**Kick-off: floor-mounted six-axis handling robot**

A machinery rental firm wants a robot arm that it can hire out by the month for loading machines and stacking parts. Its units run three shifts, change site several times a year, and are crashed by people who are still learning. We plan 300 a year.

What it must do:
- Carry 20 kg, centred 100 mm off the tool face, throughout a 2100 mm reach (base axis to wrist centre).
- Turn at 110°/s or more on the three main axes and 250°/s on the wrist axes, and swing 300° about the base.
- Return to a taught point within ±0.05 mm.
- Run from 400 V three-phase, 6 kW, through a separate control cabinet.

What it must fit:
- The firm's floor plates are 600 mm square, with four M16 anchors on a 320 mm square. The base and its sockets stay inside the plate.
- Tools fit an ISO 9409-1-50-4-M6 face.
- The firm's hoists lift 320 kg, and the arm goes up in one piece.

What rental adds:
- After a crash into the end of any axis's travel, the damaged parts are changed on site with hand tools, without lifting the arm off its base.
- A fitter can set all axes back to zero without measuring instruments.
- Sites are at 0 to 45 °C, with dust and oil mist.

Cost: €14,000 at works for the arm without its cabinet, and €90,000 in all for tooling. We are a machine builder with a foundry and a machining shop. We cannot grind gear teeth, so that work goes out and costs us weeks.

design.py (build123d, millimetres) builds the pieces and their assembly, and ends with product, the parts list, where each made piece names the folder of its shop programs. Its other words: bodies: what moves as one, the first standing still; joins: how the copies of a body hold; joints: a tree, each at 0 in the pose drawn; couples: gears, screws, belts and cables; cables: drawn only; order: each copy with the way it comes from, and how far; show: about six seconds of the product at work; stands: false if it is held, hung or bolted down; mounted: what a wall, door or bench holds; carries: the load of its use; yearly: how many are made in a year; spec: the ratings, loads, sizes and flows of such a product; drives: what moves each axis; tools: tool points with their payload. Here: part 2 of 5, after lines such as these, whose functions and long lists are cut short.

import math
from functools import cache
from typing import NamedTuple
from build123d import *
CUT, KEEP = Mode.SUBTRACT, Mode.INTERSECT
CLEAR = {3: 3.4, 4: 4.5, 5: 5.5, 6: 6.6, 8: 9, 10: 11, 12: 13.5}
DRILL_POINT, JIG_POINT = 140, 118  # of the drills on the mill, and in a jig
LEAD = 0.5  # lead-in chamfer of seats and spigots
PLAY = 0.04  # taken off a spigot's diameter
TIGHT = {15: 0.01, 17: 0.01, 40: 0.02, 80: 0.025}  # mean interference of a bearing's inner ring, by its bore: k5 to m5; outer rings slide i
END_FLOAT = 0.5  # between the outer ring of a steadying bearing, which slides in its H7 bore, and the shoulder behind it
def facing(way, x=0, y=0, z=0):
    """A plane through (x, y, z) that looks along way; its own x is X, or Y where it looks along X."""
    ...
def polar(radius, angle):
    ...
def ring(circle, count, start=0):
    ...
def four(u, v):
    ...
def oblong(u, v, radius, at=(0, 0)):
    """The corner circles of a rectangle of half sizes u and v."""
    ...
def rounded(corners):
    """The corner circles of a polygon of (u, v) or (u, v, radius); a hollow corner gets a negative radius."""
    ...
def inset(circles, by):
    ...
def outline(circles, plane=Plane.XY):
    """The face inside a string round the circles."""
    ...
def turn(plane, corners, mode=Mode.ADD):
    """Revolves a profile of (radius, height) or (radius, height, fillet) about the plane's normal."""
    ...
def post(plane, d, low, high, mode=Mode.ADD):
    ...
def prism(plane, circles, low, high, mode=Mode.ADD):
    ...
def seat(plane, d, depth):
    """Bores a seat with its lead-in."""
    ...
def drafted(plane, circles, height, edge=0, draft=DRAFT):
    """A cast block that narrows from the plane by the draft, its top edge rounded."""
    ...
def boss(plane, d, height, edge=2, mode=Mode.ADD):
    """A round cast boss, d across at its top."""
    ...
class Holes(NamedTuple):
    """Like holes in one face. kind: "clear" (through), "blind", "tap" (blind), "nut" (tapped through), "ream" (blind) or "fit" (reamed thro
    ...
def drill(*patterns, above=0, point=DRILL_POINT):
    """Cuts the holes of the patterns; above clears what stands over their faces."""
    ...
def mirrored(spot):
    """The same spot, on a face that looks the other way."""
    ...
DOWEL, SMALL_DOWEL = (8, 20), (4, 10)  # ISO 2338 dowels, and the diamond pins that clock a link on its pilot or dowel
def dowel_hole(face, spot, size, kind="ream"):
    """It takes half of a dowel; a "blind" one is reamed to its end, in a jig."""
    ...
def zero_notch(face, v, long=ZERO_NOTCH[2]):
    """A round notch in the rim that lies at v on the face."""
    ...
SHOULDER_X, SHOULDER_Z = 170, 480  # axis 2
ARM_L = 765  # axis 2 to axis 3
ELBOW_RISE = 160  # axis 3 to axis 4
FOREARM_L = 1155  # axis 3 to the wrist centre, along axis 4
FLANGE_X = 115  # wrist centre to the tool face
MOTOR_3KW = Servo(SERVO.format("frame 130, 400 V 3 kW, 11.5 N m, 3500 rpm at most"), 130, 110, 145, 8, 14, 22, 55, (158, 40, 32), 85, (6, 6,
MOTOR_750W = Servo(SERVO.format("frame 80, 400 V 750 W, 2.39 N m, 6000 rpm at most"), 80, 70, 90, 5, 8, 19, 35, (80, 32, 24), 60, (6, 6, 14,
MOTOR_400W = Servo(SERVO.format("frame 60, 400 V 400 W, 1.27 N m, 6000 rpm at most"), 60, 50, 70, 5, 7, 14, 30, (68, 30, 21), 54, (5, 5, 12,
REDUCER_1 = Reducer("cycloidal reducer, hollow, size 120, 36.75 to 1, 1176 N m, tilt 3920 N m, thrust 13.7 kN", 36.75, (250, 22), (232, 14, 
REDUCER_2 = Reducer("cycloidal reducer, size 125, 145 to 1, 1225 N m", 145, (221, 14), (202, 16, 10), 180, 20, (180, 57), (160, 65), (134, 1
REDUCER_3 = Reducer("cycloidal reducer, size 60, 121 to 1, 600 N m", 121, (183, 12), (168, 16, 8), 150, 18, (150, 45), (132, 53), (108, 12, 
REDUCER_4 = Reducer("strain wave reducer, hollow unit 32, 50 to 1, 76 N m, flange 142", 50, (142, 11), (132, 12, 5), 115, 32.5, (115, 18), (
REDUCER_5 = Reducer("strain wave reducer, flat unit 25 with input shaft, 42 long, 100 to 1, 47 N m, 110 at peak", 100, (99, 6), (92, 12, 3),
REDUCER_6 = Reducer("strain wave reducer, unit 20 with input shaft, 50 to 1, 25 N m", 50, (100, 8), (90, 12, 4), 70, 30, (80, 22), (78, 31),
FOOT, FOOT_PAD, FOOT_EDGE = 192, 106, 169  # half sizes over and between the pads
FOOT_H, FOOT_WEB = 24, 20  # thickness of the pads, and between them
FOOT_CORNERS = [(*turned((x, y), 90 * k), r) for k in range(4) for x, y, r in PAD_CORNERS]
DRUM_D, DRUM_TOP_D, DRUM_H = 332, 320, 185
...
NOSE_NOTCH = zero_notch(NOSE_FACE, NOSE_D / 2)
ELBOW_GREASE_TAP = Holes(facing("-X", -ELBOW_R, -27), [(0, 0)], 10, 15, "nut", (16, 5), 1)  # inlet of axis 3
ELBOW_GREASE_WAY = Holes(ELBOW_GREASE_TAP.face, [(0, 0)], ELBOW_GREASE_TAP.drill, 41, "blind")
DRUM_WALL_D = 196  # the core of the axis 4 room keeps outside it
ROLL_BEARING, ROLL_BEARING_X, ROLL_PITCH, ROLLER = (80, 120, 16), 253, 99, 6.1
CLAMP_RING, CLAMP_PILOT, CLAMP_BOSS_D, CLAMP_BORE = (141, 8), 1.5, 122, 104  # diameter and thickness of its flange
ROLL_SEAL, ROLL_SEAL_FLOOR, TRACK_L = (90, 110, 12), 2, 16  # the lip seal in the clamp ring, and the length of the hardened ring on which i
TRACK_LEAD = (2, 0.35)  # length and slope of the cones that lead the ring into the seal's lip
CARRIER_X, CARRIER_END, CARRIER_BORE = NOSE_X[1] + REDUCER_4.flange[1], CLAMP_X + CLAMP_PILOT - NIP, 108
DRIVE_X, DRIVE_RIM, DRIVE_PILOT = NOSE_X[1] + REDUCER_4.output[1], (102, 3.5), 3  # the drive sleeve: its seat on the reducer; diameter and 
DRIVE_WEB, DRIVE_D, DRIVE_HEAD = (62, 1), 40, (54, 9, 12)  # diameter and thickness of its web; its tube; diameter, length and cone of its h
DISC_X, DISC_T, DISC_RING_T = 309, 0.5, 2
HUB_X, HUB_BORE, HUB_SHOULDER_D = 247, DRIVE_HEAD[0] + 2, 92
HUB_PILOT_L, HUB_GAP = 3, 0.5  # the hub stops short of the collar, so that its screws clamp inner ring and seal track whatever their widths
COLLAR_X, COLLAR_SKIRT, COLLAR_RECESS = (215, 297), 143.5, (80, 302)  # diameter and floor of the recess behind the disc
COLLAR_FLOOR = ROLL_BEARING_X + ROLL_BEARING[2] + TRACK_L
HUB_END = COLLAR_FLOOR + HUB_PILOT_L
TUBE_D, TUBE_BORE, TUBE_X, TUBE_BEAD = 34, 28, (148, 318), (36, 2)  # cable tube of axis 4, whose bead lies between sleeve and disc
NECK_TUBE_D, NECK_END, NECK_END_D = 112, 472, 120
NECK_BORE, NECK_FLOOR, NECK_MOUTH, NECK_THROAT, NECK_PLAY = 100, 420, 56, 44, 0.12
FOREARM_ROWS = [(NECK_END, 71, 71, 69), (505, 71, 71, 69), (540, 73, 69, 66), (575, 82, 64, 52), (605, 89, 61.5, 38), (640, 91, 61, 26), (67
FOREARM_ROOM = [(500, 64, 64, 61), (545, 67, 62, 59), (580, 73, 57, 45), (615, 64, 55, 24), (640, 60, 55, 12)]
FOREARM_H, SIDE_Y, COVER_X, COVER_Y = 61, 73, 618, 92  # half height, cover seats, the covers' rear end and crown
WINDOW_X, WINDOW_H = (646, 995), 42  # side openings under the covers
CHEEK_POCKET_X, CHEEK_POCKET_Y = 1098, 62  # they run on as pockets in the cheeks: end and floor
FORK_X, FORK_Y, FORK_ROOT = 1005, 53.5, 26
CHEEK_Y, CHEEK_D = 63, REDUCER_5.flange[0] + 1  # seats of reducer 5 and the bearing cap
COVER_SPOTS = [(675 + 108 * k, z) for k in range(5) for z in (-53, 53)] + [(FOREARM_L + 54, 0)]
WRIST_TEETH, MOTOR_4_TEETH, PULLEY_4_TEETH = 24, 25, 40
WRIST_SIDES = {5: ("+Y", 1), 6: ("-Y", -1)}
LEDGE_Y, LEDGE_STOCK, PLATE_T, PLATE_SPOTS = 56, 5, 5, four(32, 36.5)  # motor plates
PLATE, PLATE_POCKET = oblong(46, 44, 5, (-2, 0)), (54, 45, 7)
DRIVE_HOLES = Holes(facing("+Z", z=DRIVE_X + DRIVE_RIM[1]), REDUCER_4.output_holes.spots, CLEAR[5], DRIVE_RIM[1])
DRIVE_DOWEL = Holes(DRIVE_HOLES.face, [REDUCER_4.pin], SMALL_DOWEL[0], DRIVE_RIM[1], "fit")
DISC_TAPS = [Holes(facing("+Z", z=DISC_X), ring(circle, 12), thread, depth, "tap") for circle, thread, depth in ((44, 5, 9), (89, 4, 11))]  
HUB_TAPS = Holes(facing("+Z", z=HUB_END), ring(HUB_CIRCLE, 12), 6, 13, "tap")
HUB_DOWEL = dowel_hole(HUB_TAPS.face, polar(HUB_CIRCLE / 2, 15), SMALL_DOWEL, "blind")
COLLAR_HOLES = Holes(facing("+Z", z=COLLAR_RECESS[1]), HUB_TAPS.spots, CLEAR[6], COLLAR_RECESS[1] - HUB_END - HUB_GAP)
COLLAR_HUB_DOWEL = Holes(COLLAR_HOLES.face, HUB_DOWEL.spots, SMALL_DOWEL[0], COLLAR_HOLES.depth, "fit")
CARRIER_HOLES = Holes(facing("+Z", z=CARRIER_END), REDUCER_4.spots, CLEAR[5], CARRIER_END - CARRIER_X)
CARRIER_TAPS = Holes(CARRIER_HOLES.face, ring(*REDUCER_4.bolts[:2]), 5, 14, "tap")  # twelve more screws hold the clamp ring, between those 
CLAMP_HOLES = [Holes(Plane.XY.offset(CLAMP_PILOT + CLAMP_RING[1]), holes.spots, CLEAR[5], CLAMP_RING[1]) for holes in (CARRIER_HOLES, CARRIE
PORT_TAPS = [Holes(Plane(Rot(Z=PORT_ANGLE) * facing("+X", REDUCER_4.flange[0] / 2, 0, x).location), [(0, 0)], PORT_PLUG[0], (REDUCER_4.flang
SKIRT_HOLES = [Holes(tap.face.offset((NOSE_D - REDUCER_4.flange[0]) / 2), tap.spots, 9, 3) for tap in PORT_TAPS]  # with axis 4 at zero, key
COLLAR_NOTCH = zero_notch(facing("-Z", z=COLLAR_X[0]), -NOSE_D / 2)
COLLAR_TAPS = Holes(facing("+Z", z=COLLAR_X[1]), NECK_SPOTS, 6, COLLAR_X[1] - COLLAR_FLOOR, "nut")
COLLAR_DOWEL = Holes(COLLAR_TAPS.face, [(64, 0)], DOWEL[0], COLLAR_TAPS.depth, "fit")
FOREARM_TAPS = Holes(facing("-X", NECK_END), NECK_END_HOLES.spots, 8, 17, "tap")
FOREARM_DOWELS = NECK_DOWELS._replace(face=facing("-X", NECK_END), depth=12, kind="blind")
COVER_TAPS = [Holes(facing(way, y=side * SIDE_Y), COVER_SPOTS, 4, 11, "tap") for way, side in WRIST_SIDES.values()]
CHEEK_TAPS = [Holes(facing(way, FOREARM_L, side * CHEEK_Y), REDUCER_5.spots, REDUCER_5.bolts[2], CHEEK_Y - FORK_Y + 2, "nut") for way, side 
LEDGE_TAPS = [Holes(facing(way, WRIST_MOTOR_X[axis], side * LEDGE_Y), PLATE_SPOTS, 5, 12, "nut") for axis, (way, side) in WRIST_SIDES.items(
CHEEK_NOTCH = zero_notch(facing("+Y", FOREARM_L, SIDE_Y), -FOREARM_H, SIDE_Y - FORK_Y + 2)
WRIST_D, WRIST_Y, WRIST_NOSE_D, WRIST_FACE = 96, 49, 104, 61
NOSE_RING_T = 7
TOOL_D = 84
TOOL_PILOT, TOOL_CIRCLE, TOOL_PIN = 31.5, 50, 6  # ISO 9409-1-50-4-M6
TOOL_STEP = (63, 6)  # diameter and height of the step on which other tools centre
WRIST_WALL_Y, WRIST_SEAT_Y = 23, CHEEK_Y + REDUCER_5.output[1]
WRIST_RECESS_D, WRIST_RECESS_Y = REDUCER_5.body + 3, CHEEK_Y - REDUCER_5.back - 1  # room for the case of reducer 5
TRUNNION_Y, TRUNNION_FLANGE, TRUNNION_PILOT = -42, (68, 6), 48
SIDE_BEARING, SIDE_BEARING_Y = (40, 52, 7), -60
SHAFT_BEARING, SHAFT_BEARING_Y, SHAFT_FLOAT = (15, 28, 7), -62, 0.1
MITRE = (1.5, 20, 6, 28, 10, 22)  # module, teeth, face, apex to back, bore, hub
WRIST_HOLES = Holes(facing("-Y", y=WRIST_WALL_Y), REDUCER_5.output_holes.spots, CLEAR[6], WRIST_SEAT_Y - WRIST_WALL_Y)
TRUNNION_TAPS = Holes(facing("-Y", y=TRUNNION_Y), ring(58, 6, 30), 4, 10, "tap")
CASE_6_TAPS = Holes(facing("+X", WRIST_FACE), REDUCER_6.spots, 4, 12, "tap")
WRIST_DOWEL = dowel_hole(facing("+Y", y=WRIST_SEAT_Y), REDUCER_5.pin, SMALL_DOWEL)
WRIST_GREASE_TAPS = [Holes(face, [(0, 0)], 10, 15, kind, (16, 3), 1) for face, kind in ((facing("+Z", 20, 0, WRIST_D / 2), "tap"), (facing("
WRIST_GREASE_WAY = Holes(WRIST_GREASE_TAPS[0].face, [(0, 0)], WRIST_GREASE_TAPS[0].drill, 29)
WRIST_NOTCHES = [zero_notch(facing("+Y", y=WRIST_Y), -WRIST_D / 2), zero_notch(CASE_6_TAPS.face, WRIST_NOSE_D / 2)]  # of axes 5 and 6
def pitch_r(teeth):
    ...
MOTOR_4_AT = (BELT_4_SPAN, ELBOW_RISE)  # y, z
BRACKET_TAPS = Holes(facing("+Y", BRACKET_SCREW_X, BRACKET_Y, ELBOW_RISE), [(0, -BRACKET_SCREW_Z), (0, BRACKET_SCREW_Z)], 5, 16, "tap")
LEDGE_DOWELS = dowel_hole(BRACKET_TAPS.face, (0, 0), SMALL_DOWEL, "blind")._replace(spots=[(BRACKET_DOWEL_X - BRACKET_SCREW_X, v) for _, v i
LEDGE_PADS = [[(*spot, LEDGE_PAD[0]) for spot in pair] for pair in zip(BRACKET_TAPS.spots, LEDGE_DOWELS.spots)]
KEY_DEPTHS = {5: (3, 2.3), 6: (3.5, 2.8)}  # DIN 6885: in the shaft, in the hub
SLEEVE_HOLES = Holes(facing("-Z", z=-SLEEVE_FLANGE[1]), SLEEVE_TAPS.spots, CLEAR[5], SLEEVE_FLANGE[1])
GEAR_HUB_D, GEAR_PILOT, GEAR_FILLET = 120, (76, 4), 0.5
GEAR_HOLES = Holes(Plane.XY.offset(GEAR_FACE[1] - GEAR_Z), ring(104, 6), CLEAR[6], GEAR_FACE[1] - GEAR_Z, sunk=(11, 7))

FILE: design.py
INPUT_1_TAPS = Holes(facing("-Z", z=SKIRT_Z - GEAR_Z), GEAR_HOLES.spots, 6, 8.5, "nut")
INPUT_4 = (36, 54, -39.5)  # bore, flange and end of the input shaft of reducer 4
INPUT_4_TAPS = Holes(facing("-Z", z=INPUT_4[2]), ring(45, 6), 4, 4.5, "nut")
ROLL_PULLEY = (11, 21, 3, 58)  # width of its teeth, grip of its screws, pilot, hub
ROLL_PULLEY_HOLES = Holes(facing("-Z"), INPUT_4_TAPS.spots, CLEAR[4], ROLL_PULLEY[1])
BELT_4_X = NOSE_X[1] + INPUT_4[2] - ROLL_PULLEY[1] + ROLL_PULLEY[0] / 2
BELT_LAND, BELT_BACK, GROOVE_DEPTH, GROOVE_W = 0.57, 1.17, 2.16, 3.2  # HTD 5M
BELT_TOOTH = [(0.7, 1.8), (1.4, 0.9), (1.55, 0)]  # half a tooth: along the belt, below the land
PULLEY_W, SET_SCREW_L = 14, 5
PLATE_TAPS = Holes(Plane.XY.offset(PLATE_T), MOTOR_400W.spots, 5, PLATE_T, "nut")
SADDLE_MOTOR_TAPS = Holes(facing("-Z"), MOTOR_750W.spots, 5, SADDLE_T, "nut")
SADDLE_TAPS = Holes(Plane.XY.offset(SADDLE_T), SADDLE_SPOTS, 5, SADDLE_T, "nut")
SADDLE_PILOT_H, SADDLE_BORE, BRACKET_SLOT = 4, MOTOR_750W.shaft + 9, MOTOR_750W.shaft + 3
JACK_TAP = Holes(facing("+X", MOTOR_750W.frame / 2, 0, SADDLE_T + BRACKET_WEB / 2), [(0, 0)], JACK[0], MOTOR_750W.frame / 2 - SADDLE_LUG[0], "nut")
BRACKET_FOOT, BRACKET_BACK = BRACKET_Y - MOTOR_4_AT[0], SADDLE_T + BRACKET_WEB
BRACKET_HOLES = Holes(facing("+X", BRACKET_FOOT + BRACKET_POST[0], 0, BRACKET_SCREW_X - SADDLE_X), [(v, 0) for _, v in BRACKET_TAPS.spots], CLEAR[5], BRACKET_POST[0])
BRACKET_DOWELS = dowel_hole(facing("-X", BRACKET_FOOT, 0, BRACKET_DOWEL_X - SADDLE_X), (0, 0), SMALL_DOWEL, "blind")._replace(spots=BRACKET_HOLES.spots)
PLAIN_WASHER = (5.3, 10, 1)  # ISO 7089
PIN_TAP = Holes(facing("+Y", 0, PIN_D / 2, PIN_SCREW_Z), [(0, 0)], 6, PIN_D, "nut")
POINTER_HOLE = Holes(facing("+X", PIN_COLLAR[0] / 2, 0, sum(PIN_COLLAR[1:]) / 2), [(0, 0)], DOWEL[0], DOWEL[1] - POINTER_OUT + 2, "blind")
JAW_AXIS = Plane(Pos(Z=JAW_T / 2) * Rot(X=JAW_LEAN))  # of the bore through jaw and strap
JAW_RIM = facing("+Z", 0, -JAW_T / 2 * math.tan(math.radians(JAW_LEAN)), JAW_T)  # where it leaves their top
JAW_MOUTH_D = JAW_BORE - 3  # as the two are cut, before they are bored
JAW_HOLES = Holes(Plane.XY.offset(JAW_T), JAW_SPOTS, CLEAR[6], JAW_T)
JAW_DRAW_HOLES = Holes(facing("-Y", 0, -JAW_BACK, JAW_T / 2), [(-JAW_SCREW_X, 0), (JAW_SCREW_X, 0)], CLEAR[5], JAW_BACK)
STRAP_TAPS = Holes(facing("-Y", 0, 0, JAW_T / 2), JAW_DRAW_HOLES.spots, 5, STRAP_LUG, "nut")
NUT_PLATE_TAPS = Holes(Plane.XY.offset(NUT_PLATE[2]), PIPE_CLAMP_SPOTS, 6, NUT_PLATE[2] + NUT_PLATE_NUT[1], "nut")
TRUNNION_HOLES = Holes(Plane.XY.offset(TRUNNION_FLANGE[1] - TRUNNION_Y), TRUNNION_TAPS.spots, CLEAR[4], TRUNNION_FLANGE[1])
CAP_PILOT = CHEEK_Y - FORK_Y
CAP_SEAT = SIDE_BEARING[2] - SIDE_BEARING_Y - FORK_Y + END_FLOAT
EXTERNAL_CIRCLIP_T = 1  # ring thickness
EXTERNAL_CIRCLIP_LUG = 3.6  # height of the lugs, across the ring
EXTERNAL_CIRCLIP_B = 2.2  # ring's width opposite the gap
EXTERNAL_CIRCLIP_HOLE = 1.7  # plier holes
EXTERNAL_CIRCLIP_WIDE = 3.4  # width of a lug, along the ring
EXTERNAL_CIRCLIP_GROOVE = 14.3  # groove diameter
EXTERNAL_CIRCLIP_GAP = 3.3  # gap between the lugs, fitted
CIRCLIP_Z, CIRCLIP_GROOVE = SHAFT_BEARING[2] - SHAFT_BEARING_Y, (EXTERNAL_CIRCLIP_GROOVE, 1.1)  # DIN 471, 15 x 1
MITRE_TOE, MITRE_SCREW_Z, MITRE_FLAT = 14, 23, 4.5
MITRE_TAP = Holes(facing("+X", MITRE[5] / 2, 0, MITRE_SCREW_Z), [(0, 0)], 4, MITRE[5] / 2 - 4, "nut")
CASE_6_X = WRIST_FACE + NOSE_RING_T
NOSE_RING_HOLES = Holes(Plane.XY.offset(NOSE_RING_T), REDUCER_6.spots, CLEAR[4], NOSE_RING_T)
TOOL_T, TOOL_SKIRT = FLANGE_X - CASE_6_X - REDUCER_6.output[1], 2
TOOL_FOOT = TOOL_T - TOOL_STEP[1]  # the shoulder round the step, below which the screws' heads are sunk
TOOL_HOLES = Holes(Plane.XY.offset(TOOL_FOOT), REDUCER_6.output_holes.spots, CLEAR[4], TOOL_FOOT, sunk=(8, 4.5))
TOOL_TAPS = Holes(Plane.XY.offset(TOOL_T), ring(TOOL_CIRCLE, 4, 45), 6, TOOL_T, "nut")  # ISO 9409-1-50-4-M6
TOOL_DOWEL = Holes(TOOL_TAPS.face, [(0, TOOL_CIRCLE / 2)], TOOL_PIN, 8, "ream")  # ISO 9409-1-50-4-M6
FLANGE_DOWEL = dowel_hole(facing("-Z"), mirrored(REDUCER_6.pin), SMALL_DOWEL, "blind")._replace(depth=7)  # it ends 2 below the shoulder
FLANGE_NOTCH = zero_notch(TOOL_HOLES.face, TOOL_D / 2)
SOCKET_U, SOCKET_CUTOUT, SOCKET_BACK, SOCKET_LEVERS = (-14, 54), (17.5, 41), 40, 57  # power and signal socket, size 16 B, and the width over their locking levers
SOCKET_HOLES = Holes(Plane.XY.offset(4), four(16, 51.5), CLEAR[4], 4)
BOARD, BOARD_AT, STANDOFF_H = (19, 26, 1.6), (-51, -29), 8  # half sizes and thickness
BOARD_PLUGS = (-18, 16)  # y of the battery's plug and of the encoders'
BOARD_HOLES = Holes(Plane.XY.offset(BOARD[2]), four(15, 22), 3.2, BOARD[2])
STANDOFF_TAP = Holes(Plane.XY.offset(STANDOFF_H), [(0, 0)], 3, 6, "nut")
BATTERY_AT, BATTERY_HOLES = (-50, 29), Holes(Plane.XY.offset(2), [(0, -25), (0, 25)], CLEAR[3], 2)
LID_HOLES = Holes(Plane.XY.offset(LID[2]), LID_SPOTS, CLEAR[5], LID[2])
SOCKET_TAPS = Holes(LID_HOLES.face, [(u + a, b) for u in SOCKET_U for a, b in SOCKET_HOLES.spots], 4, LID[2], "nut")
BOARD_TAPS = Holes(LID_HOLES.face, [(BOARD_AT[0] + a, BOARD_AT[1] + b) for a, b in BOARD_HOLES.spots], 3, LID[2], "nut")
DRAIN_RING, GREASE_RING = (14, 18, 1.5), (10, 14, 1)  # DIN 7603: bore, outside, thickness
WAVE_WASHER = (5.3, 10, 0.5)  # DIN 137, pressed flat
LUG_HOLE, LUG_W, LUG_T, LUG_END, LUG_TUBE, LUG_BARREL = 5.3, 8.5, 1.7, 15.75, (4.8, 3.1), 7  # ring terminal for 4 mm2 and M5
GROMMET_T, SQUEEZE, GRIP = 12, 1.2, 0.6  # a grommet is so much over its cast seat a side, and its holes so much under their cables
SLIT = 0.15  # from each hole to the rim, so that a grommet is opened and put round the finished harness
FOREARM_GRIP_X = 488  # middle of its grommet
LEAD_D = {1: (10, 6), 2: (10, 6), 3: (8, 5), 4: (6, 5), 5: (6, 5), 6: (6, 5)}  # each motor's power (0) and encoder (1) lead
TURRET_CABLES = {(1, 0): (-16, 14), (1, 1): (-6, 22), (2, 0): (15, 14), (2, 1): (4, 22)}  # x and y in the sleeve
GLAND_SPOTS = [(0, 6), (0, -7)]  # of the leads of motor 3
WRIST_CABLES = dict(zip(((5, 0), (5, 1), (6, 0), (6, 1)), ring(22, 4, 45)))  # y and z in the forearm's throat
BATTERY_TAPS = Holes(LID_HOLES.face, [(BATTERY_AT[0] + a, BATTERY_AT[1] + b) for a, b in BATTERY_HOLES.spots], 3, LID[2], "nut")

# ---------------------------------------------------------------- castings


@cache
def base_body():
    with BuildPart() as body:
        add(drafted(Plane.XY, rounded(FOOT_CORNERS), FOOT_H, 2))
        add([drafted(facing("-Z", z=FOOT_H + 1), oblong(*half, 1), FOOT_H + 1 - FOOT_WEB, 0, 20) for half in ((FOOT + 5, FOOT_PAD - 1), (FOOT_PAD - 1, FOOT + 5))], mode=CUT)
        turn(Plane.XY, [(0, FOOT_WEB - 2), (DRUM_D / 2, FOOT_WEB - 2), (DRUM_TOP_D / 2, DRUM_H, 5), (NECK_D / 2 + 1, DRUM_H, 3), (NECK_D / 2, BASE_H), (0, BASE_H)])
        add(drafted(Plane.XY, oblong(64, BOX_ROOT_Y, 10, (BOX_X + 50, 0)), BOX_H, BOX_EDGE, BOX_DRAFT))  # connector box
        add(drafted(Plane.XY.offset(BOX_BLOCK_Z), oblong(20, BOX_BLOCK_Y, 5, (BOX_X + 9, 0)), BASE_H - BOX_BLOCK_Z, BOX_BLOCK_EDGE))  # block on the box
        add(drafted(Plane.XY.offset(BOX_BLOCK_Z), oblong((STOP_BLOCK_X[1] - STOP_BLOCK_X[0]) / 2, STOP_Y + 1, 5, (sum(STOP_BLOCK_X) / 2, 0)), BASE_H - BOX_BLOCK_Z, 1))
        prism(MARK_FACE, oblong(12, 8, 2), -12, 0)
        prism(MARK_FACE, oblong(2, 10, 0), -2, 1, CUT)
        post(DRAIN_FACE, DRAIN_BOSS_D, -10, 0)
        prism(EARTH_FACE, oblong(21, 13, 3), -8, 0)
        prism(BOX_FACE, oblong(120, 150, 1), 0, 30, CUT)
        turn(Plane.XY, [(0, DECK_TOP), (DECK_BOSS_D / 2, DECK_TOP), (DECK_BOSS_D / 2 + 2, DECK_TOP - 3, 2), (NECK_D / 2 - BASE_WALL - 2, DECK_TOP - 3, 5), (NECK_D / 2 - BASE_WALL, BASE_H), (0, BASE_H)], CUT)
    return body.part


@cache
def base_room():
    """The hollow under the deck, and the way out through the box"""
    wide, high, _ = BOX_MOUTH
    with BuildPart() as room:
        turn(Plane.XY, [(0, 0), (DRUM_D / 2 - BASE_WALL, 0), (DRUM_TOP_D / 2 - BASE_WALL, DECK_LOW + 4, 10), (DECK_BOSS_D / 2 + 3, DECK_LOW + 4, 3), (DECK_BOSS_D / 2, DECK_LOW), (0, DECK_LOW)])
        prism(BOX_FACE, oblong(wide, high, 12), -66, 0)
        prism(BOX_FACE, oblong(wide - 6, high - 10, 12, (0, 6)), -115, -50)
    return room.part


def make_base():
    with BuildPart() as base:
        add(base_body())
        add(base_room(), mode=CUT)
        seat(facing("+Z", z=DECK_TOP), DECK_PILOT_D, DECK_PILOT_H)
        seat(facing("-Z", z=DECK_LOW), SLEEVE_D, DECK_TOP - DECK_LOW)
        drill(DECK_HOLES, SLEEVE_TAPS, PE_TAP, LID_TAPS, ANCHOR_HOLES, FLOOR_DOWELS, JACKING_TAPS, DRAIN_TAP, DRAIN_WAY, DRAIN_MOUTH, EARTH_TAPS, DECK_DOWEL, BASE_ZERO)
        drill(SPARE_TAP, above=3)
        drill(*BASE_BUFFER_TAPS, above=2)
    return base.part


def roofed(solid, z):
    """Drafts a level top at z both ways from the parting at y = 0."""
    drop = 200 * math.tan(math.radians(1))
    return solid - extrude(outline(rounded([(0, z), (200, z - drop), (200, z + 50), (-200, z + 50), (-200, z - drop)]), facing("+X", -400)), 800, (1, 0, 0), mode=Mode.PRIVATE)


@cache
def turret_body():
    near, far = facing("-Y"), facing("+Y")
    wall = [(96, 290, 14), (190, 290, 14), (186, 400, 84), (SHOULDER_X, SHOULDER_Z, SHOULDER_R)]
    rib = [(120, 282, 20), (SHOULDER_X - 20, SHOULDER_Z + 40, 60), RIB_BACK[1], RIB_BACK[0]]
    chin = [outline(rounded([(50, -y0), (275, -y1), (275, y1), (50, y0)]), Plane.XY.offset(z)) for z, y0, y1 in ((246, 140, 50), (TABLE_Z, 108, 38))]
    platform = rounded([(-17, 0, 30), (-14, -90, 14), (120, -82, 20), (156, -59, 20), (240, -44, 8), (240, 34, 8), (-15, 41, 8)])
    skirt = outline(rounded([(0, SKIRT_Z), (SKIRT_D / 2, SKIRT_Z), (SKIRT_D / 2, SKIRT_BAND, 10), (TABLE_D / 2 - 0.5, TABLE_Z + 1, 5), (0, TABLE_Z + 1)]), Plane.XZ)
    with BuildPart() as body:
        add(roofed(loft(chin, ruled=True, mode=Mode.PRIVATE), TABLE_Z - 1))
        add(roofed(drafted(Plane.XY.offset(TABLE_Z - 6), platform, PLATFORM_Z - TABLE_Z + 7, 3), PLATFORM_Z))
        add([drafted(near, wall, -SHOULDER_NEAR, 3), drafted(far, flipped(wall), SHOULDER_FAR, 4)])
        turn(Plane.XY, [(0, 240), (CHIN[0][0], 240), *CHIN, (CHIN[1][0], 640), (0, 640)], KEEP)
        add([drafted(near, rib, -RIB_NEAR, 4), drafted(far, flipped(rib), RIB_FAR, 4)])
        add(roofed(revolve(skirt, Axis.Z, mode=Mode.PRIVATE), TABLE_Z))
        window = rounded([(WINDOW[0], PLATFORM_Z + 2, 6), (WINDOW[1], PLATFORM_Z + 2, 6), (WINDOW[1], WINDOW[2], 30), (WINDOW[0] + 24, WINDOW[2], 24), (WINDOW[0], WINDOW[2] - 50, 30)])
        add([drafted(facing("+Y", y=-60), flipped(inset(window, -2)), 60), drafted(facing("-Y", y=60), inset(window, -2), 60)], mode=CUT)
        add(drafted(facing("+Y", y=RIB_NEAR - 1), flipped(rounded([(-114, TABLE_Z + 2, 9), (-52, TABLE_Z + 2, 9), (-52, 440, 9)])), 9, 0, 30), mode=CUT)  # pocket in the rib
        prism(Plane.XY, JAW_SEAT, JAW_Z, PLATFORM_Z + 10, CUT)
        add([drafted(facing("-Y", y=RIB_NEAR + 5), inset(block, -1.3), RIB_NEAR + 5 - BLOCK_Y, 1.5, 1) for block in (BLOCK, REAR_BLOCK)])
        add(drafted(far, oblong(MOTOR_1_PAD, 16, 7, (MOTOR_1_AT[0], 10 - MOTOR_1_Z)), MOTOR_1_PAD_END, MOTOR_1_PAD_EDGE, MOTOR_1_PAD_DRAFT))  # pad of motor 1
        turn(facing("+Z", *MOTOR_1_AT), [(0, 234), (PINION_ROOM_D / 2 + 11, 234, 10), (PINION_ROOM_D / 2 + 11, 300), (0, 300)])
        add([drafted(near, ZERO_EAR, 9, 1), drafted(far, flipped(ZERO_EAR), 9, 1)])
        add([drafted(facing(way, x, side * 100, LIFT_PAD[2]), oblong(19, 16, 6), LIFT_PAD[1] - 100, 2) for x in (-LIFT_PAD[0], LIFT_PAD[0]) for way, side in (("-Y", -1), ("+Y", 1))])
        add(motor_pocket(MOTOR_2_FACE, SHOULDER_FAR - MOTOR_2_Y), mode=CUT)
    return body.part

def turret_pocket():
    """It hollows the chin and the wall under the drum, from the far side"""
    (foot, low), (reach, high) = CHIN
    side = PIN_D / 2 + PIN_WALL
    front = STOP_R - side
    with BuildPart() as pocket:
        add(drafted(Plane.XY.offset(266), rounded([(106, -72, 12), (front, -60, 12), (front, 27, 12), (106, 28, 12)]), PLATFORM_Z - 280, 6))
        add(drafted(Plane.XY.offset(300), oblong(21, 29, 10, (front - 24, -3)), 60, 6))
        turn(Plane.XY, [(0, low), (foot - 20, low), (reach - 20, high), (0, high)], KEEP)
        add(drafted(facing("-Y", y=SHOULDER_FAR + 1), DRUM_POCKET, 62, 6))
        prism(Plane.XY, oblong(50, 50, 6, (front + 50, side - 50)), low, PIN_Z[1], CUT)  # seat of the stop pin
    return pocket.part


def flipped(circles):
    """The same outline, for a plane that looks the other way."""
    return [(u, -v, r) for u, v, r in circles[::-1]]


def motor_pocket(face, depth):
    """The cast recess in which a motor's flange sits"""
    half, corner = MOTOR_POCKET
    return drafted(Plane(face.offset(depth + 1).origin, face.x_dir, -face.z_dir), oblong(half + 2, half + 2, corner + 2), depth - 2, 2)


def drive_seats(face, motor_face, reducer):
    """Bores the seats of a cycloidal reducer, its lip seal and its motor"""
    seat(face, reducer.body, reducer.back + 3)
    prism(motor_face, oblong(*MOTOR_SEAT), 0, 4, CUT)
    seat(motor_face, MOTOR_3KW.pilot, 6)
    seat(motor_face.offset(-6), INPUT_SEAL[1], 6 + INPUT_SEAL[2])
    post(motor_face, INPUT_SEAL[1] - 8, -50, 0, CUT)


@cache
def turret_room():
    """The gear chamber of axis 1"""
    with BuildPart() as room:
        turn(Plane.XY, [(0, SKIRT_Z), (REDUCER_1.body / 2 - 3, SKIRT_Z), (REDUCER_1.body / 2 - 3, GEAR_ROOF, 4), (0, GEAR_ROOF)])
        turn(facing("+Z", *MOTOR_1_AT), [(0, PINION_ROOM_Z), (PINION_ROOM_D / 2, PINION_ROOM_Z, 3), (PINION_ROOM_D / 2, MOTOR_1_Z), (0, MOTOR_1_Z)])
        post(Plane.XY, TURRET_BORE, GEAR_ROOF, JAW_Z)
        post(Plane.XY, TURRET_GROMMET_D, JAW_Z - GROMMET_T, PLATFORM_Z + 10)
    return room.part


def make_turret():
    with BuildPart() as turret:
        add(turret_body())
        add([turret_room(), turret_pocket()], mode=CUT)
        prism(MOTOR_1_FACE, MOTOR_1_SEAT, 0, 20, CUT)
        seat(TURRET_FLOOR, REDUCER_1.body, REDUCER_1.back + 2)
        seat(facing("-Z", z=GEAR_ROOF), GEAR_BEARING[1], GEAR_HUB_TOP + END_FLOAT - GEAR_ROOF)
        post(Plane.XY, GEAR_BEARING[1] - 8, GEAR_HUB_TOP, SLEEVE_SEAL_Z, CUT)
        seat(facing("-Z", z=SLEEVE_SEAL_Z), SLEEVE_SEAL[1], SLEEVE_SEAL[2])
        post(MOTOR_1_FACE, MOTOR_3KW.pilot, -6, 0, CUT)
        drive_seats(SHOULDER_FACE, MOTOR_2_FACE, REDUCER_2)
        drill(CASE_1_TAPS, CASE_2_TAPS, MOTOR_1_TAPS, MOTOR_2_TAPS, PIN_HOLE, PIN_SCREW_HOLE, JAW_TAPS, BLOCK_HOLE, *LIFT_TAPS, *GREASE_TAPS, *GREASE_WAYS)
        drill(*TURRET_BUFFER_TAPS, *TURRET_ZEROS, above=3)
    return turret.part


def arm_slice(z, shoulder, waist, elbow):
    flank = waist + ARM_FLANK_R
    return outline([(0, 0, shoulder), (ARM_WAIST_X, -flank, -ARM_FLANK_R), (ARM_L, 0, elbow), (ARM_WAIST_X, flank, -ARM_FLANK_R)], Plane.XY.offset(z))


@cache
def arm_body():
    with BuildSketch(Plane.XZ) as above:
        with BuildLine():
            Spline(*ARM_CROWN)
            Polyline(ARM_CROWN[-1], (ARM_CROWN[-1][0], 240), (ARM_CROWN[0][0], 240), ARM_CROWN[0])
        make_face()
    with BuildPart() as body:
        loft([arm_slice(*row) for row in ARM_INNER])
        loft([arm_slice(*row) for row in ARM_OUTER])
        extrude(above.sketch, 120, both=True, mode=CUT)
        loft([Face(Wire.make_circle(ARM_FLUTE_R, Plane((x, 0, z + ARM_FLUTE_R), (0, 0, 1), (1, 0, 0)))) for x, z in ARM_FLUTE], mode=CUT)
        add([drafted(facing("+Z", x, 0, z - 16), oblong(13, 27, 5), 16, 1.5) for x, z in ARM_PADS])
        for face, reducer in ((HUB_2_FACE, REDUCER_2), (HUB_3_FACE, REDUCER_3)):
            height = ARM_INNER[0][0] + 4 - face.origin.Z
            boss(face.offset(-height), reducer.output[0] + 2 * HUB_RIM, height, 0)
        root = facing("-Z", z=ARM_INNER[-1][0])
        for stops, end in zip(([SHOULDER_STOP], ELBOW_STOPS), ARM_STOP_Z):
            add([drafted(root, flipped(rounded(stop)), root.origin.Z - end, 1.5, 1) for stop in stops])
        add(drafted(root, flipped(ARM_EAR), ARM_EAR_T, 1))
    return body.part


def channel_section(half, roof):
    return oblong(half, (roof - CHANNEL_FLOOR) / 2, 18, (0, (roof + CHANNEL_FLOOR) / 2))


@cache
def arm_room():
    """The recesses of both hubs, with their ribs, and the cable channel between them."""
    with BuildPart() as room:
        for circles, floor in ((SHOULDER_RECESS, SHOULDER_FLOOR), (ELBOW_RECESS, ELBOW_FLOOR)):
            add(drafted(facing("-Z", z=230), inset(circles, -2), 230 - floor, 3, 1))
        floor = facing("+Z", z=SHOULDER_FLOOR - 1)
        add(drafted(floor, SHOULDER_RIDGE + flipped(SHOULDER_RIDGE[1:-1]), 16, 2), mode=CUT)
        for x, y, d, height in SHOULDER_BOSSES:
            boss(floor.shift_origin((x, y, SHOULDER_FLOOR - 1)), d, height, 3, CUT)
        floor = facing("+Z", ARM_L, 0, ELBOW_FLOOR - 1)
        boss(floor, 34, 14, 4, CUT)
        add([drafted(floor.rotated((0, 0, angle)), oblong(32, 3.5, 2.5, (42, 0)), 12 + 4 * (angle > 0)) for angle in (0, 120, 240)], mode=CUT)
        loft([outline(channel_section(half, roof), facing("+X", x)) for x, half, roof in ARM_CHANNEL], ruled=True)
        add([drafted(facing("+Z", x, 0, CHANNEL_FLOOR - 1), oblong(PIPE_CLAMP[0] / 2 + 3, 60, 2), z - CHANNEL_FLOOR + 1, 1) for x, z in PIPE_CLAMP_PADS], mode=CUT)
    return room.part


def make_upper_arm():
    with BuildPart() as arm:
        add(arm_body())
        add(arm_room(), mode=CUT)
        seat(HUB_2_FACE, REDUCER_2.output[0], HUB_PILOT)
        seat(HUB_3_FACE, REDUCER_3.output[0], HUB_PILOT)
        drill(HUB_2_HOLES, HUB_3_HOLES, above=20)
        drill(*ARM_PAD_TAPS, ARM_DRAINS, *PIPE_CLAMP_HOLES, SHOULDER_DOWEL, ELBOW_DOWEL)
        drill(*ARM_GREASE_TAPS, *ARM_GREASE_WAYS, *ARM_ZEROS, above=1, point=JIG_POINT)
    return arm.part


def elbow_shell(wall=0):
    """The two halves of the housing's upper part, or of the room in it."""
    for slices in (ELBOW_SLICES, ELBOW_FAR_SLICES):
        deepest = max(abs(y) for y, _ in slices)
        loft([outline(inset(circles, wall), facing("-Y", y=y * (1 - wall / deepest))) for y, circles in slices])


@cache
def elbow_body():
    near, far = facing("-Y"), facing("+Y")
    with BuildPart() as body:
        elbow_shell()
        for y, z, x in ELBOW_GROOVES:
            prism(facing("+X"), [(y, z, GROOVE_D / 2), (y - 30, z, GROOVE_D / 2 + 1)], x, GROOVE_END, CUT)
        add(drafted(facing("+Y", y=ELBOW_SLICES[0][0] - 1), flipped(ELBOW_RECESS_FACE), ELBOW_RECESS_DEEP + 1, 0, 40), mode=CUT)
        add(drafted(far, flipped(inset(TUB, -1.4)), TUB_Y, 0, 1))
        turn(facing("+X", 0, 0, ELBOW_RISE), [(0, NOSE_X[0] - 8), (NOSE_D / 2 - 10, NOSE_X[0]), (NOSE_D / 2, NOSE_X[0] + 22, 30), (NOSE_D / 2, NOSE_X[1]), (0, NOSE_X[1])])
        turn(far, [(0, ELBOW_NEAR), (ELBOW_R - 1.5, ELBOW_NEAR, 3), (ELBOW_R, 0), (ELBOW_R - 1.5, ELBOW_FAR, 4), (0, ELBOW_FAR)])
        turn(near, [(0, -ELBOW_NEAR), (ELBOW_R - 7, -ELBOW_NEAR), (ELBOW_R - 4, 90), (0, 90)], CUT)  # room for the reducer's flange
        add([drafted(facing(way, x, 0, ELBOW_LUG_Z - 15), oblong(11, 15.6, 6), 32, 4, 1) for x in ELBOW_LUGS for way in ("-Y", "+Y")])
        add([drafted(near, CHIN_LUG, CHIN_LUG_Y, 1), drafted(far, flipped(CHIN_LUG), CHIN_LUG_Y, 1)])
        add(drafted(Plane(Rot(Y=-ELBOW_STOP_ANGLE) * facing("-Y", ELBOW_STOP_R, -20).location), oblong(ELBOW_STOP_WIDE, ELBOW_STOP_HALF + 1, 5), -20 - BLOCK_Y, 2, 1))  # lug of the axis 3 buffers
        add(motor_pocket(MOTOR_3_FACE, ELBOW_FAR - MOTOR_3_Y), mode=CUT)
    return body.part


@cache
def elbow_room():
    """The room of the axis 4 drive"""
    with BuildPart() as room:
        elbow_shell(ELBOW_WALL)
        prism(TUB_FACE, inset(TUB, TUB_RIM), 0, TUB_Y - 10)
        post(facing("+Y"), DRUM_WALL_D, -80, MOTOR_3_Y + 3, CUT)
        post(ELBOW_FACE, 2 * ELBOW_R + 6, -ELBOW_WALL, 40, CUT)
        prism(facing("-Y"), oblong(MOTOR_POCKET[0] + 11, MOTOR_POCKET[0] + 11, 26), -80, -MOTOR_3_Y, CUT)
        prism(NOSE_FACE, oblong(90, 150, 1), -REDUCER_4.back - 1, 0, CUT)
        for (_, v), pad in zip(BRACKET_TAPS.spots, LEDGE_PADS):  # ledges of the motor's bracket
            prism(BRACKET_TAPS.face, oblong(18, 20, 5, (12, v + math.copysign(14, v))), -26, -LEDGE_PAD[1], CUT)
            prism(BRACKET_TAPS.face, pad, -LEDGE_PAD[1], 0, CUT)
        turn(facing("+X", 0, 0, ELBOW_RISE), [(0, BELT_4_X - 8), (pitch_r(PULLEY_4_TEETH) + 7, BELT_4_X - 8), (REDUCER_4.body / 2 - 3, BELT_4_X + 9), (REDUCER_4.body / 2 - 3, NOSE_X[1]), (0, NOSE_X[1])])
        prism(facing("+X", BELT_4_X), [(0, ELBOW_RISE, pitch_r(PULLEY_4_TEETH) + 5), (*MOTOR_4_AT, pitch_r(MOTOR_4_TEETH) + 5)], -7, 7.5)
    return room.part


def make_elbow_housing():
    with BuildPart() as housing:
        add(elbow_body())
        add(elbow_room(), mode=CUT)
        drive_seats(ELBOW_FACE, MOTOR_3_FACE, REDUCER_3)
        seat(NOSE_FACE, REDUCER_4.body, REDUCER_4.back + 1)
        drill(CASE_3_TAPS, MOTOR_3_TAPS, CASE_4_TAPS, TUB_TAPS, BRACKET_TAPS, LEDGE_DOWELS)
        drill(ELBOW_LUG_TAPS, CONDUIT_INLET, MOTOR_3_OUTLET, *ELBOW_BUFFER_TAPS, ELBOW_GREASE_TAP, ELBOW_GREASE_WAY, ELBOW_ZERO, NOSE_NOTCH, above=2)
    return housing.part


def forearm_section(x, wide, high, corner):
    return outline(oblong(wide, high, corner), facing("+X", x))


def side_outline(rear, by=0, corner=24):
    """The forearm's side from rear to its round end."""
    return inset([(rear + corner, corner - FOREARM_H, corner), (FOREARM_L, 0, FOREARM_H), (rear + corner, FOREARM_H - corner, corner)], by)


@cache
def forearm_body():
    with BuildPart() as body:
        loft([forearm_section(*row) for row in FOREARM_ROWS])
        turn(facing("+X"), [(NECK_END_D / 2 + 2, NECK_END), (90, NECK_END), (90, NECK_END + 22)], CUT)  # shoulder in front of the neck
        prism(facing("-Y"), side_outline(FOREARM_ROWS[-1][0], corner=0), -SIDE_Y, SIDE_Y)
        for way, side in WRIST_SIDES.values():
            prism(facing(way, y=side * SIDE_Y), rounded([(COVER_X, -80), (COVER_X + 100, -80), (COVER_X + 100, 80), (COVER_X, 80)]), 0, 30, CUT)
        gap = oblong(130, FORK_Y + 1.2, FORK_ROOT, (FORK_X + 129, 0))
        add([drafted(facing(way, z=side * 66), gap, 66, 0, 1) for way, side in (("-Z", 1), ("+Z", -1))], mode=CUT)
    return body.part


def side_window(end=CHEEK_POCKET_X, corner=16):
    return rounded([(WINDOW_X[0], -WINDOW_H, 16), (end, -WINDOW_H, corner), (end, WINDOW_H, corner), (WINDOW_X[0], WINDOW_H, 16)])


@cache
def forearm_room():
    """The room of the wrist motors, open to both sides"""
    x, wide, high, corner = FOREARM_ROOM[-1]
    with BuildPart() as room:
        loft([forearm_section(*row) for row in FOREARM_ROOM])
        prism(facing("+X"), oblong(wide, high, corner), x, WINDOW_X[1])
        prism(facing("-Y"), side_window(WINDOW_X[1], 0), -CHEEK_POCKET_Y, CHEEK_POCKET_Y)
        for way, side in WRIST_SIDES.values():
            prism(facing(way, y=side * CHEEK_POCKET_Y), side_window(), 0, SIDE_Y - CHEEK_POCKET_Y)
        post(facing("+X"), NECK_THROAT, NECK_END, FOREARM_ROOM[0][0] + 1)
        for taps in LEDGE_TAPS:
            for side in (-1, 1):
                prism(taps.face, oblong(42, 14, 4, (0, side * 45.5)), -taps.depth, LEDGE_STOCK, CUT)
    return room.part


def make_forearm():
    with BuildPart() as forearm:
        add(forearm_body())
        add(forearm_room(), mode=CUT)
        for cheek, ledge in zip(CHEEK_TAPS, LEDGE_TAPS):
            post(cheek.face, CHEEK_D, 0, SIDE_Y - CHEEK_Y, CUT)
            seat(cheek.face, REDUCER_5.body, cheek.depth)
            prism(ledge.face, oblong(*PLATE_POCKET), 0, SIDE_Y - LEDGE_Y, CUT)
        drill(*COVER_TAPS, *CHEEK_TAPS, *LEDGE_TAPS, FOREARM_TAPS, FOREARM_DOWELS, CHEEK_NOTCH)
    return forearm.part


COVER_FACE = facing("+Z", z=SIDE_Y + GASKET_SET)  # a cover lies in x and y, its crown up
COVER_EDGE = [(SIDE_Y + GASKET_SET, 0.3), (77.5, 0.9), (81.5, 2.4), (85.5, 5.4), (89.5, 11.5), (COVER_Y, 19)]  # height, and how far the edge has drawn in
COVER_WALL, COVER_RIM = 4, 14
COVER_MOUTH = side_outline(COVER_X + 1, COVER_RIM, 30)
COVER_HOLES = Holes(facing("+Z", z=COVER_Y), COVER_SPOTS, CLEAR[4], COVER_Y - SIDE_Y, sunk=(8, 12))


def cover_outline(by):
    """A side cover's outline where its edge has drawn in so far."""
    return side_outline(COVER_X + 1 - 0.8 * by, by)


@cache
def side_cover_body():
    with BuildPart() as body:
        loft([outline(cover_outline(by), Plane.XY.offset(z)) for z, by in COVER_EDGE])
    return body.part


def side_cover_room():
    return drafted(COVER_FACE, COVER_MOUTH, COVER_Y - COVER_WALL - COVER_FACE.origin.Z, 5, 20)


def make_side_cover():
    with BuildPart() as cover:
        add(side_cover_body())
        add(side_cover_room(), mode=CUT)
        drill(COVER_HOLES)
    return cover.part


TUB_COVER_FLANGE, TUB_COVER_MOUTH = 6, inset(flipped(TUB), TUB_RIM - 1 + COVER_WALL)
TUB_COVER_HOLES = Holes(facing("+Z", z=TUB_COVER_FLANGE), TUB_SPOTS, CLEAR[4], TUB_COVER_FLANGE, sunk=(8, 0.5))


@cache
def elbow_cover_body():
    with BuildPart() as body:
        add(drafted(Plane.XY, flipped(TUB), TUB_COVER_FLANGE, 1))
        add(drafted(Plane.XY.offset(2), inset(flipped(TUB), TUB_RIM - 1), TUB_COVER_H - 2, 7))
        fillet([edge for edge in body.edges() if abs(edge.center().Z - TUB_COVER_FLANGE) < 0.01 and edge.distance_to(body.faces().sort_by(Axis.Z)[0].outer_wire()) > 9], 2)
        add(drafted(Plane.XY.offset(TUB_COVER_H / 2), flipped(HUMP), HUMP_H - TUB_COVER_H / 2, 7))
    return body.part


def elbow_cover_room():
    hump = drafted(Plane.XY.offset(TUB_COVER_H / 2), inset(flipped(HUMP), COVER_WALL), HUMP_H - TUB_COVER_H / 2 - COVER_WALL, 3)
    return drafted(Plane.XY, TUB_COVER_MOUTH, TUB_COVER_H - COVER_WALL, 3) + hump


def make_elbow_cover():
    with BuildPart() as cover:
        add(elbow_cover_body())
        add(elbow_cover_room(), mode=CUT)
        drill(TUB_COVER_HOLES)
    return cover.part


@cache
def wrist_body():
    with BuildPart() as body:
        turn(facing("+X"), [(0, 0), (WRIST_D / 2 - 4, 0), (WRIST_NOSE_D / 2, WRIST_FACE - 22, 40), (WRIST_NOSE_D / 2, WRIST_FACE), (0, WRIST_FACE)])
        turn(facing("+Y"), [(0, -WRIST_Y - 3), (WRIST_D / 2, 1 - WRIST_Y, 3), (WRIST_D / 2, WRIST_Y - 1, 3), (0, WRIST_Y + 3)])
    return body.part


@cache
def wrist_room():
    """The room of the mitre gears"""
    with BuildPart() as room:
        turn(facing("+Y"), [(0, -WRIST_Y - 4), (21, -WRIST_Y - 4), (21, -27), (34, -23, 4), (34, WRIST_WALL_Y - 2, 4), (0, WRIST_WALL_Y - 2)])
        turn(facing("+X"), [(0, 10), (21, 10), (21, 40), (REDUCER_6.body / 2 - 3, 40), (REDUCER_6.body / 2 - 3, WRIST_FACE), (0, WRIST_FACE)])
    return room.part

def make_wrist_body():
    with BuildPart() as wrist:
        add(wrist_body())
        add(wrist_room(), mode=CUT)
        seat(CASE_6_TAPS.face, REDUCER_6.body, REDUCER_6.back - NOSE_RING_T + 1)
        post(TRUNNION_TAPS.face, TRUNNION_FLANGE[0] + 2, 0, 12, CUT)
        seat(TRUNNION_TAPS.face, TRUNNION_PILOT, 20)
        post(WRIST_HOLES.face, TRUNNION_PILOT - 2, 0, 4, CUT)
        post(facing("+Y"), WRIST_RECESS_D, WRIST_RECESS_Y, WRIST_Y + 5, CUT)
        seat(facing("+Y", y=WRIST_RECESS_Y), REDUCER_5.output[0], WRIST_RECESS_Y - WRIST_SEAT_Y)
        drill(WRIST_HOLES, TRUNNION_TAPS, CASE_6_TAPS, WRIST_DOWEL)
        drill(*WRIST_GREASE_TAPS, WRIST_GREASE_WAY, *WRIST_NOTCHES, above=3)
    return wrist.part


# ---------------------------------------------------------------- turned pieces


def make_cable_sleeve():
    (wide, thick), (groove, height, width) = SLEEVE_FLANGE, SLEEVE_GROOVE
    r, top = (SLEEVE_D - PLAY) / 2, SLEEVE_TOP - DECK_LOW
    with BuildPart() as sleeve:
        turn(Plane.XY, [(SLEEVE_BORE / 2 + 1, -thick), (wide / 2, -thick), (wide / 2, 0), (r, 0, LEAD), (r, top - 2), (r - 0.8, top), (SLEEVE_BORE / 2 + 1, top), (SLEEVE_BORE / 2, top - 1), (SLEEVE_BORE / 2, 1 - thick)])
        turn(Plane.XY.offset(height), [(groove / 2, 0), (groove, 0), (groove, width), (groove / 2, width)], CUT)
        drill(SLEEVE_HOLES)
    return sleeve.part


def make_stop_pin():
    """Of bar that is sold quenched and tempered: it bends without breaking."""
    r, (tip, root), (collar, low, high) = (PIN_D - PLAY) / 2, PIN_Z, PIN_COLLAR
    with BuildPart() as pin:
        turn(Plane.XY, [(0, tip), (r - 1.5, tip), (r, tip + 1.5), (r, low, 1), (collar / 2, low), (collar / 2, high), (r, high, 1), (r, root - 3), (r - 0.8, root), (0, root)])
        drill(PIN_TAP, POINTER_HOLE)
    return pin.part


def involute(base, radius):
    """The angle by which an involute has turned from its base circle at radius."""
    pressure = math.acos(base / max(radius, base))
    return math.tan(pressure) - pressure


def flank(module, teeth, thin):
    """One flank of a 20 degree tooth from root to tip: radius, and angle from the tooth's middle."""
    pitch = module * teeth / 2
    base, root, tip = pitch * math.cos(math.radians(20)), pitch - 1.25 * module, pitch + module
    half = (math.pi * module / 4 - thin / 2) / pitch + involute(base, pitch)
    start = root + 0.45 * module
    points = [(r, half - involute(base, r)) for r in (start + (tip - start) * k / 4 for k in range(5))]
    return [(root, points[0][1] + 0.36 * module / root), (root + 0.13 * module, points[0][1] + 0.11 * module / root), *points]


def spur_face(teeth, plane):
    """The teeth are hobbed here; a gear shop grinds their flanks to this size after hardening"""
    side, edges = flank(MODULE, teeth, BACKLASH), []
    for k in range(teeth):
        up, down = ([Vector(*polar(r, 360 * k / teeth + way * math.degrees(a))) for r, a in side] for way in (-1, 1))
        following = Vector(*polar(side[0][0], 360 * (k + 1) / teeth - math.degrees(side[0][1])))
        edges += [Edge.make_three_point_arc(*up[:3]), Edge.make_three_point_arc(*up[2::2]), Edge.make_line(up[-1], down[-1])]
        edges += [Edge.make_three_point_arc(*down[:1:-2]), Edge.make_three_point_arc(*down[2::-1]), Edge.make_line(down[0], following)]
    return plane * Face(Wire(edges))


def keyway_top(bore, key):
    """From the axis to the floor of a hub's keyway."""
    return bore / 2 + KEY_DEPTHS[key[0]][1]


def keyed_bore(bore, key, low, high):
    post(Plane.XY, bore, low, high, CUT)
    prism(Plane.XY, oblong(keyway_top(bore, key) / 2, key[0] / 2, 0, (keyway_top(bore, key) / 2, 0)), low, high, CUT)


def key_seat(shaft, key, middle):
    """Mills a round-ended keyway along z, on the +x side of a shaft."""
    wide, _, long = key[:3]
    ends = [(0, way * (long - wide) / 2, wide / 2) for way in (-1, 1)]
    prism(facing("+X", shaft / 2, 0, middle), ends, -KEY_DEPTHS[wide][0], 1, CUT)


def make_pinion():
    high = PINION_Z[1] - PINION_Z[0]
    with BuildPart() as pinion:
        extrude(spur_face(PINION_TEETH, Plane.XY), PINION_FACE, dir=(0, 0, 1))
        turn(Plane.XY, [(0, 0), (PINION_HUB / 2 + 1.2, 0), (PINION_HUB / 2 + 1.2, PINION_FACE), (PINION_HUB / 2, PINION_FACE, 1), (PINION_HUB / 2, high - 1), (PINION_HUB / 2 - 1, high), (0, high)])
        keyed_bore(MOTOR_3KW.shaft, MOTOR_3KW.key, 0, high)
        seat(Plane.XY.offset(high), MOTOR_3KW.shaft, 1)
    return pinion.part


def make_centre_gear():
    low, high = (z - GEAR_Z for z in GEAR_FACE)
    top, journal = GEAR_HUB_TOP - GEAR_Z, (GEAR_BEARING[0] + TIGHT[GEAR_BEARING[0]]) / 2
    shoulder, (pilot, deep) = top - GEAR_BEARING[2], GEAR_PILOT
    with BuildPart() as gear:
        extrude(spur_face(GEAR_TEETH, Plane.XY.offset(low)), high - low, dir=(0, 0, 1))
        turn(Plane.XY, [(0, 0), (GEAR_HUB_D / 2, 0), (GEAR_HUB_D / 2, low, 1), (GEAR_HUB_D / 2 + 2, low), (GEAR_HUB_D / 2 + 2, high), (journal + 3, high, 1), (journal + 3, shoulder), (journal, shoulder, GEAR_FILLET), (journal, top - LEAD), (journal - LEAD, top), (0, top)])
        post(Plane.XY, SLEEVE_D + 4, 0, top, CUT)
        turn(Plane.XY, [(0, 0), (pilot / 2 + LEAD, 0), (pilot / 2, LEAD), (pilot / 2, deep, GEAR_FILLET), (0, deep)], CUT)
        drill(GEAR_HOLES)
    return gear.part


def make_bearing_carrier():
    outer = REDUCER_4.flange[0] / 2
    with BuildPart() as carrier:
        turn(Plane.XY, [(0, CARRIER_X), (outer, CARRIER_X), (outer, CARRIER_END), (0, CARRIER_END)])
        post(Plane.XY, CARRIER_BORE, CARRIER_X, CARRIER_END, CUT)
        seat(facing("-Z", z=CARRIER_X), REDUCER_4.front[0], REDUCER_4.front[1] - REDUCER_4.flange[1] + END_FLOAT)
        seat(CARRIER_HOLES.face, ROLL_BEARING[1], CARRIER_END - ROLL_BEARING_X)
        drill(CARRIER_HOLES, CARRIER_TAPS, *PORT_TAPS)
    return carrier.part


def make_clamp_ring():
    (wide, thick), pilot, top = CLAMP_RING, (ROLL_BEARING[1] - PLAY) / 2, ROLL_SEAL_FLOOR + ROLL_SEAL[2]
    face = CLAMP_PILOT + thick
    with BuildPart() as clamp:
        turn(Plane.XY, [(0, 0), (pilot - LEAD, 0), (pilot, LEAD), (pilot, CLAMP_PILOT), (wide / 2, CLAMP_PILOT), (wide / 2, face), (CLAMP_BOSS_D / 2, face), (CLAMP_BOSS_D / 2, top), (0, top)])
        post(Plane.XY, CLAMP_BORE, 0, top, CUT)
        seat(Plane.XY.offset(top), *ROLL_SEAL[1:])
        drill(*CLAMP_HOLES)
    return clamp.part


def make_seal_track(stock=0):  # stock: what is left a side for grinding
    bore, outer, (long, slope) = ROLL_BEARING[0] / 2, ROLL_SEAL[0] / 2, TRACK_LEAD
    end = [(bore - stock, LEAD + stock), (bore + LEAD + stock, -stock), (outer - (long + stock) * slope, -stock), (outer + stock, long + stock / slope)]
    with BuildPart() as track:
        turn(Plane.XY, end + [(r, TRACK_L - z) for r, z in end[::-1]])
    return track.part


def make_roll_hub():
    journal, pilot = (ROLL_BEARING[0] - PLAY / 2) / 2, (ROLL_BEARING[0] - 2 * PLAY) / 2
    with BuildPart() as hub:
        turn(Plane.XY, [(0, HUB_X), (HUB_SHOULDER_D / 2, HUB_X), (HUB_SHOULDER_D / 2, ROLL_BEARING_X), (journal, ROLL_BEARING_X, 0.6), (journal, COLLAR_FLOOR - 1), (pilot, COLLAR_FLOOR), (pilot, HUB_END - LEAD), (pilot - LEAD, HUB_END), (0, HUB_END)])
        seat(facing("-Z", z=HUB_X), HUB_BORE, HUB_END - HUB_X)
        drill(HUB_TAPS, HUB_DOWEL)
    return hub.part


def make_drive_sleeve():
    (rim, thick), (web, thin), (head, long, cone) = DRIVE_RIM, DRIVE_WEB, DRIVE_HEAD
    rear, face = DRIVE_X - DRIVE_PILOT, DRIVE_X + thick
    with BuildPart() as sleeve:
        turn(Plane.XY, [(0, rear), (rim / 2, rear), (rim / 2, face), (DRIVE_D / 2, face, 2), (DRIVE_D / 2, DISC_X - long - cone), (head / 2, DISC_X - long), (head / 2, DISC_X), (0, DISC_X)])
        seat(facing("-Z", z=rear), REDUCER_4.output[0], DRIVE_PILOT)
        turn(Plane.XY, [(0, DRIVE_X), (web / 2, DRIVE_X), (web / 2, face - thin, 1), (0, face - thin)], CUT)
        post(Plane.XY, TUBE_D, rear, DISC_X, CUT)
        post(DISC_TAPS[0].face, TUBE_BEAD[0] + 0.2, -TUBE_BEAD[1] - 0.1, 0, CUT)
        drill(DRIVE_HOLES, DRIVE_DOWEL, DISC_TAPS[0])
    return sleeve.part


def make_collar():
    (rear, front), (recess, floor) = COLLAR_X, COLLAR_RECESS
    outer, spigot = NOSE_D / 2, (NECK_BORE - NECK_PLAY) / 2
    with BuildPart() as collar:
        turn(Plane.XY, [(0, rear), (outer - LEAD, rear), (outer, rear + LEAD), (outer, front - LEAD), (outer - LEAD, front), (spigot, front), (spigot, DISC_X - LEAD), (spigot - LEAD, DISC_X), (0, DISC_X)])
        post(Plane.XY, COLLAR_SKIRT, rear, COLLAR_FLOOR, CUT)
        seat(facing("-Z", z=COLLAR_FLOOR), ROLL_BEARING[0], HUB_PILOT_L + HUB_GAP)
        post(Plane.XY, HUB_BORE, rear, DISC_X, CUT)
        post(Plane.XY, recess, floor, DISC_X, CUT)
        drill(COLLAR_HOLES, DISC_TAPS[1], COLLAR_TAPS, COLLAR_HUB_DOWEL, COLLAR_DOWEL, COLLAR_NOTCH, *SKIRT_HOLES)
    return collar.part


def make_cable_tube():
    (rear, front), (bead, wide) = TUBE_X, TUBE_BEAD
    r, bore = TUBE_D / 2 - 0.1, TUBE_BORE / 2
    outside = [(r - LEAD, rear), (r, rear + LEAD), (r, DISC_X - wide), (bead / 2, DISC_X - wide), (bead / 2, DISC_X), (r, DISC_X), (r, front - LEAD), (r - LEAD, front)]
    with BuildPart() as tube:
        turn(Plane.XY, [*outside, (bore + 1, front), (bore, front - 1), (bore, rear + 1), (bore + 1, rear)])
    return tube.part
